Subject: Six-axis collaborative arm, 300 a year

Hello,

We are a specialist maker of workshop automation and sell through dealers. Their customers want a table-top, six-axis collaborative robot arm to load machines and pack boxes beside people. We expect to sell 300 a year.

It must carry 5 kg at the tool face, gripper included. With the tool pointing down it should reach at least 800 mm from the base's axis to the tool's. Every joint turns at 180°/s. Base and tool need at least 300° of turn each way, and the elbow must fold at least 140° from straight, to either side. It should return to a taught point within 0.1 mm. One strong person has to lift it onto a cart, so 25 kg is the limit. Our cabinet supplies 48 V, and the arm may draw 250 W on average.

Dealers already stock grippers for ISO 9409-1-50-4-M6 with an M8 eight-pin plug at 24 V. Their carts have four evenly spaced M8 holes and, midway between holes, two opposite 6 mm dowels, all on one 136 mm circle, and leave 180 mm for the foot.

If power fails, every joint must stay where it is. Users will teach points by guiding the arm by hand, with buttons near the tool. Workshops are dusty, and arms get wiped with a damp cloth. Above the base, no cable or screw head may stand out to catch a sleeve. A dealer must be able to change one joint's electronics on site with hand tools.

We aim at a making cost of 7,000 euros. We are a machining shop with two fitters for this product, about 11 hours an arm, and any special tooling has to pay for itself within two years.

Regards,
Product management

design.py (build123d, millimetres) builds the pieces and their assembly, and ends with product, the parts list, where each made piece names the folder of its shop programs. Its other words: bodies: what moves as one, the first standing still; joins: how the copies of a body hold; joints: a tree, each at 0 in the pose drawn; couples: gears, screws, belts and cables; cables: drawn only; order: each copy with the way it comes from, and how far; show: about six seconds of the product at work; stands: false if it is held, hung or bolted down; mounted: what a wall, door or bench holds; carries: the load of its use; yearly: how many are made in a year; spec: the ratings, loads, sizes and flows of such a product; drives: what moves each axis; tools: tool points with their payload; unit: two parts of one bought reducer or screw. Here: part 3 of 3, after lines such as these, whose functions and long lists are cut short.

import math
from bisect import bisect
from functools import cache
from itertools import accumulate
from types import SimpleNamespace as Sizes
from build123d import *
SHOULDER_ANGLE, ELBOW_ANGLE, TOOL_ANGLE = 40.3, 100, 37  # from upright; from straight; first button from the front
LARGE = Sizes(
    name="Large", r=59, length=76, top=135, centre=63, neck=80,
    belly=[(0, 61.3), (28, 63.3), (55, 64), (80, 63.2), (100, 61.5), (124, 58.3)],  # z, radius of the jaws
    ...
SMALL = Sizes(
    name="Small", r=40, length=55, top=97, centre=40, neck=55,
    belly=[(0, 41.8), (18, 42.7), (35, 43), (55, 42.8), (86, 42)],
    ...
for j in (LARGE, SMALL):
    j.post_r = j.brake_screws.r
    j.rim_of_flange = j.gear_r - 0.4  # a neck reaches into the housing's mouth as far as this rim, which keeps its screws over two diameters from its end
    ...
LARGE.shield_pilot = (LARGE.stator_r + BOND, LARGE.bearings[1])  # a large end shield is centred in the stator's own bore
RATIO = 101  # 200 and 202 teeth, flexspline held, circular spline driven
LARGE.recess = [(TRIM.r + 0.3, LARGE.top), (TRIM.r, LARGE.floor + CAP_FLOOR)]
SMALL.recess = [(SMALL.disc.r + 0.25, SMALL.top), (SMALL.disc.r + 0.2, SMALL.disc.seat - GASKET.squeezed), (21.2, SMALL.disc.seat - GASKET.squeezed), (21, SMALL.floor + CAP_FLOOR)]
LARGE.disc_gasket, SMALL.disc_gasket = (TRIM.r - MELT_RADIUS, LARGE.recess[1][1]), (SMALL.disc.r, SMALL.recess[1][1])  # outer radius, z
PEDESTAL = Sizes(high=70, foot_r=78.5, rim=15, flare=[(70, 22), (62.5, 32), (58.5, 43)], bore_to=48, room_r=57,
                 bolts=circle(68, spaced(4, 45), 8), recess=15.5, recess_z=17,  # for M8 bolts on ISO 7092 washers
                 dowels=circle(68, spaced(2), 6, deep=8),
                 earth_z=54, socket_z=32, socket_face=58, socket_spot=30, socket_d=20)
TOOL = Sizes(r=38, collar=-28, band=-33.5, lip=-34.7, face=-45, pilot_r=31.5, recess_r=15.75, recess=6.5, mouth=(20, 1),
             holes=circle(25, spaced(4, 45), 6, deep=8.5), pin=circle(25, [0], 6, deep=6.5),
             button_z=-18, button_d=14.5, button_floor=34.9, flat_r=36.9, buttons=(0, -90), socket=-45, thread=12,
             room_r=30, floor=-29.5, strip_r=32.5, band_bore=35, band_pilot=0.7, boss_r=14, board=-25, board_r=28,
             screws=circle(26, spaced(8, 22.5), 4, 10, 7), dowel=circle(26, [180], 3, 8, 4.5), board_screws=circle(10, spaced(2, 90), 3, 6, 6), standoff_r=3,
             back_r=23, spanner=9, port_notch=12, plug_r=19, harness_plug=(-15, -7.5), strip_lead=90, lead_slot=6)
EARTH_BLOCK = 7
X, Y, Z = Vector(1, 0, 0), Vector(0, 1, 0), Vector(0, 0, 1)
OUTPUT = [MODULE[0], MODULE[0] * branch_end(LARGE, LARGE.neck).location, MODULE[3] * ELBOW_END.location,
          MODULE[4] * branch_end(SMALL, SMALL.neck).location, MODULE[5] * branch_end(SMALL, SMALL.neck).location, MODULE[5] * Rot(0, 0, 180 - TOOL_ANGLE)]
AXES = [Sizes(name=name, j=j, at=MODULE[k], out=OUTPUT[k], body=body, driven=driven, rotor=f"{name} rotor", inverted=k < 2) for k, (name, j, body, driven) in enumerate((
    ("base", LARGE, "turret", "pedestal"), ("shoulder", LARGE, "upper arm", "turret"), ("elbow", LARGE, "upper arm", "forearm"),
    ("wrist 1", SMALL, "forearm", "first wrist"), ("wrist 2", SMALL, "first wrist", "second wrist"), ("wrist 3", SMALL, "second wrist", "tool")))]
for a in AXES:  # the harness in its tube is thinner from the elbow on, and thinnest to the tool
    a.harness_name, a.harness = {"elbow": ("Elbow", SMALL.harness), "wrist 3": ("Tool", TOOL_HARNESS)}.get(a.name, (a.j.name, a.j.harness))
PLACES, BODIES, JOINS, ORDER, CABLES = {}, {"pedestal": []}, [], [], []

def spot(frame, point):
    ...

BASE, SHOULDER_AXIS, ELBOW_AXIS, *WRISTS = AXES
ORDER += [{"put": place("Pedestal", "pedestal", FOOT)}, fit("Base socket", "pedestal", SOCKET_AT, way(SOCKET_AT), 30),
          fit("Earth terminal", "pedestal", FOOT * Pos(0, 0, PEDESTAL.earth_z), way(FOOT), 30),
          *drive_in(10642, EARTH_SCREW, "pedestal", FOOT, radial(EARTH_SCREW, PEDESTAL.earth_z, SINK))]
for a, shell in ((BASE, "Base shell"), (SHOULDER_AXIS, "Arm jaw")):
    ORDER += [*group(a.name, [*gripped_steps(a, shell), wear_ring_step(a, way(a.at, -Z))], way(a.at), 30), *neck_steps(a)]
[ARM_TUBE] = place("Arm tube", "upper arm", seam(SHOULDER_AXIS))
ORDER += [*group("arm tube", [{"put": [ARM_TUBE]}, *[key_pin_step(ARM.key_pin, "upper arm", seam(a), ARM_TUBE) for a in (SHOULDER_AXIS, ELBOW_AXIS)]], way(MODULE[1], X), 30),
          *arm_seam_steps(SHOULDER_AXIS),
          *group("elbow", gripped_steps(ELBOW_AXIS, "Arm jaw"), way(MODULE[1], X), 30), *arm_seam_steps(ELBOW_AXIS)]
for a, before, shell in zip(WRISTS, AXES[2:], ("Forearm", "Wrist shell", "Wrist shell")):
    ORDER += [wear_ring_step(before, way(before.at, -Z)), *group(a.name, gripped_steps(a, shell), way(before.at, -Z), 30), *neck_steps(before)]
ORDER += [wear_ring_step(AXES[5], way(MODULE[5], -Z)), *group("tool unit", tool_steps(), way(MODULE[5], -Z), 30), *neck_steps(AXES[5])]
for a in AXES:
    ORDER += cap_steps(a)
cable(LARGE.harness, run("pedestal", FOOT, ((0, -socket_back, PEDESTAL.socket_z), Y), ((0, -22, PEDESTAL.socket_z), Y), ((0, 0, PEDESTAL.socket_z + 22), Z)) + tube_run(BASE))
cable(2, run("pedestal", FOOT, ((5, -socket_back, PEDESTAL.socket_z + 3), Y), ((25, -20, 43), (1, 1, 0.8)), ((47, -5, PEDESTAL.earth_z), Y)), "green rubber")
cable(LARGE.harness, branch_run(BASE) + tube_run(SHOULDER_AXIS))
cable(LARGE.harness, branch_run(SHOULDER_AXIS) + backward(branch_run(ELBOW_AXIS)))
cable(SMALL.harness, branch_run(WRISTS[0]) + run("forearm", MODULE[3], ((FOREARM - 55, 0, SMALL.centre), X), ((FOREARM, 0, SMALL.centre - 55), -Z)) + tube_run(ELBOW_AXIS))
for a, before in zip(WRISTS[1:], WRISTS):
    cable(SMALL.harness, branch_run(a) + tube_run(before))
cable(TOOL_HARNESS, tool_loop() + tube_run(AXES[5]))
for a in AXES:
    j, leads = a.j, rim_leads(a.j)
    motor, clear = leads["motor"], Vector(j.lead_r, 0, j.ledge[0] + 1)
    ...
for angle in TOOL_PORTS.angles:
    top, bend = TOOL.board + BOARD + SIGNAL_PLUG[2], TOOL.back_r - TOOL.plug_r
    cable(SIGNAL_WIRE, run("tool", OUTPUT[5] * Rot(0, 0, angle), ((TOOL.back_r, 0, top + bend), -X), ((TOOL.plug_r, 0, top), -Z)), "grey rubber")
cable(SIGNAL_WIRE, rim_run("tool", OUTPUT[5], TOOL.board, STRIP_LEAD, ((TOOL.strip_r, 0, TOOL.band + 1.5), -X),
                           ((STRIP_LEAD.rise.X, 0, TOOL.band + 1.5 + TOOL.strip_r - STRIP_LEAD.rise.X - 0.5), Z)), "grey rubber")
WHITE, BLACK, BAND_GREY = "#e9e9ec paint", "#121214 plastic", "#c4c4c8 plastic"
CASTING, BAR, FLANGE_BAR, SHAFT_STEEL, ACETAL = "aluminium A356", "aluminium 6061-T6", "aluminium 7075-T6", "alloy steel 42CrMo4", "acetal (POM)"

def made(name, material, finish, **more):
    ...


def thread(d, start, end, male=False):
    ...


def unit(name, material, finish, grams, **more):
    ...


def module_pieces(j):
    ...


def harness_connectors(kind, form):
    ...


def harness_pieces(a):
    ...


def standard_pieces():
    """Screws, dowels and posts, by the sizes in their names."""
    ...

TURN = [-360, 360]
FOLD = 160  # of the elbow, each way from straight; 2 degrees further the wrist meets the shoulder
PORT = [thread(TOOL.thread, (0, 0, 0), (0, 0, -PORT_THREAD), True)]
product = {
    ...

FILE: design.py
    "pieces": {
        **made("Pedestal", CASTING, "#d2d2d6 paint"), **made("Base shell", CASTING, WHITE), **made("Arm jaw", CASTING, WHITE), **made("Arm tube", CASTING, WHITE),
        **made("Forearm", CASTING, WHITE), **made("Wrist shell", CASTING, WHITE), **made("Arm band", "rubber EPDM", "#d6d6da plastic"),
        **module_pieces(LARGE), **module_pieces(SMALL), **harness_pieces(BASE), **harness_pieces(ELBOW_AXIS), **harness_pieces(WRISTS[0]), **harness_pieces(WRISTS[2]),
        **harness_connectors("Side", "right-angle"), **harness_connectors("Upright", "upright"),
        **made("Blue ring", "PC", "#1590f0 plastic", folder="trim_ring"), **made("Black ring", "PC", BLACK, folder="trim_ring"),
        **made("Tool collar", BAR, "chrome"), **made("Tool plate", BAR, "chrome"), **made("Light band", "PC", "#2fd0c8 plastic"), **made("Tool board", "FR4", "green plastic"),
        "Light strip": unit("flexible LED strip 24 V 1.5 W, 4 wide, self-adhesive", "silicone", "white plastic", 2),
        "Button": unit("sealed push button M12 x 1, 24 V 0.1 A", "stainless steel 304", "stainless steel", 6, threads=PORT),
        "Tool socket": unit("panel socket M8, 8 poles, 30 V 1.5 A", "brass C360", "nickel", 7, threads=PORT),
        "Base socket": unit("sealed panel connector M20, 8 poles, 48 V 25 A", "brass C360", "nickel", 40, threads=[thread(PEDESTAL.socket_d, (0, 0, 0), (0, 0, -9), True)]),
        "Earth terminal": unit("earth terminal M3", "brass C360", "nickel", 4, threads=[thread(3, (LARGE.spigot_r, 0, 0), (LARGE.spigot_r - EARTH_BLOCK, 0, 0))]),
        "Motor read head": unit("magnetic encoder read head, long, 3.3 V, SPI, with lead", "PBT-GF30", "blue plastic", 1),
        "Output read head": unit("magnetic encoder read head, short, 3.3 V, SPI, with lead", "PBT-GF30", "blue plastic", 1),
        "Signal connector": unit("keyed signal connector, upright, 2 poles, 1 A, socket and plug", "PA6", "white plastic", 0.2),
        "Lead connector": unit("keyed signal connector, right-angle, 2 poles, 1 A, socket and plug", "PA6", "white plastic", 0.2),
        "Socket connector": unit("keyed signal connector, upright, 8 poles, 1 A, socket and plug", "PA6", "white plastic", 0.3),
        "Encoder connector": unit("keyed signal connector, right-angle, 6 poles, socket and plug", "PA6", "white plastic", 0.3),
        **standard_pieces(),
    },
    "bodies": BODIES,
    "joins": JOINS,

    "joints": [
        *[{"name": a.name, "type": "hinge", "on": a.driven if a.inverted else a.body, "moves": a.body if a.inverted else a.driven, "at": spot(a.at, (0, 0, 0)), "axis": axis,
           "range": [-FOLD - ELBOW_ANGLE, FOLD - ELBOW_ANGLE] if a is ELBOW_AXIS else TURN} for a, axis in zip(AXES, (Z, X, X, X, Y, Z))],
        *[{"name": a.rotor, "type": "hinge", "on": a.body, "moves": a.rotor, "at": spot(a.at, (0, 0, a.j.bearings[0])), "axis": axis} for a, axis in zip(AXES, (Z, X, X, X, Y, Z))],
    ],
    "couples": [{"follows": a.rotor, "drive": a.name, "ratio": -RATIO if a.inverted else RATIO, "between": a.gear, "unit": True} for a in AXES],
    "drives": [{"joint": a.name, "by": a.motor, "rated": a.j.rated, "peak": a.j.peak, "speed": 180, "brake": True} for a in AXES],
    "tools": [{"on": "Tool plate-1", "at": spot(OUTPUT[5], (0, 0, TOOL.face)), "payload_kg": 5}],
    # Supply: three rails of 48 V from the cabinet's one supply, each on its own pin of the base socket and its own core; nothing in the arm joins them.
    #   DRIVE, 5 A on average, limited to and fused at 15 A: the six bridges alone. The braking resistor lies on the arm's side of its fuse and contactor.
    #   SAFE, 1.2 A, fused at 2 A: the six brake coils and the six gate-driver supplies. A turning motor feeds back into DRIVE only, and can't hold SAFE up.
    #   LOGIC, 0.5 A, fused at 1 A and never switched by a stop: controllers, encoders, bus and tool.
    # Emergency stop, two channels: two monitored relays in series open SAFE, so the brakes close and the bridges lose their gate drive whatever a controller or a
    # brake's transistor does; a contactor opens DRIVE. To free a person, a hold-to-run key in the cabinet gives SAFE without DRIVE, and the pendant opens one brake at a time.
    # The encoders go on counting turns through a stop; each controller saves its count when its brake closes or SAFE falls, and the brake keeps it true while the arm is off.
    # Harness: DRIVE and ground (1.5 mm2 as far as the elbow, then 1 mm2 PTFE for 19 A; 20 A plugs throughout), LOGIC, SAFE and an RS-485 pair (0.25 mm2; 3 A plugs),
    # from board to board in seven finished sections, whose plugs pass the cable tubes; the last has only LOGIC, ground and the pair. The earth core ends on the pedestal's terminal.
    # The RS-485 pair has a terminator of 120 ohms at each end, in the cabinet and on the tool board; the drive boards between them have none.
    # Motors (orange lead, with the winding's thermistor): the bridge limits a large one to 23 A, 2.5 N m, and a small one to 5 A, 0.45 N m, which through 101:1 at 73 % are the
    # reducers' 184 and 33 N m. At 180 degrees a second, 3030 rpm, their back EMF peaks at 40 and 33 V between lines. A wrist's bridge has a fuse of 5 A.
    # Each drive board clamps DRIVE with a suppressor diode beside its electrolytics. From SAFE, behind a 0.5 A fuse, it switches its brake coil (red lead; 0.25 or 0.12 A to open,
    # half of that to hold), and a step-down converter makes 12 V, 40 mA for the gate drivers. From LOGIC, behind another fuse, a second makes 3.3 V, 0.2 A for controller and read heads (grey leads).
    # The tool board, behind a 0.75 A fuse on LOGIC, makes 24 V, 0.6 A for the tool socket and the light strip, and 3.3 V for its controller and the two buttons.
    "cables": CABLES,
    "order": ORDER,
    "show": [
        {"move": {"shoulder": -25, "elbow": 10, "wrist 1": 15}, "seconds": 0.8},
        {"move": {"base": 100, "wrist 3": 180}, "seconds": 1.2},
        {"move": {"shoulder": 15, "elbow": -35, "wrist 1": 20, "wrist 3": -180}, "seconds": 2},
        {"move": {"base": 0, "shoulder": -92, "elbow": 2, "wrist 1": 90, "wrist 2": 60}, "seconds": 1.2},
        {"move": {"shoulder": 0, "elbow": 0, "wrist 1": 0, "wrist 2": 0, "wrist 3": 0}, "seconds": 1.2},
    ],
    "carries": [{"on": ["Tool plate-1"], "newtons": 49}],
    "stands": False,
    "mounted": ["Pedestal-1"],
    "spec": {"grams": 19500, "volts": 48, "watts": 250, "mates": [["Pedestal-1", f"PCD {2 * PEDESTAL.bolts.r}"], ["Tool plate-1", f"PCD {2 * TOOL.holes.r}"]],
             "loads": [{"joint": a.name, "newton_metres": a.j.peak} for a in AXES]},
}
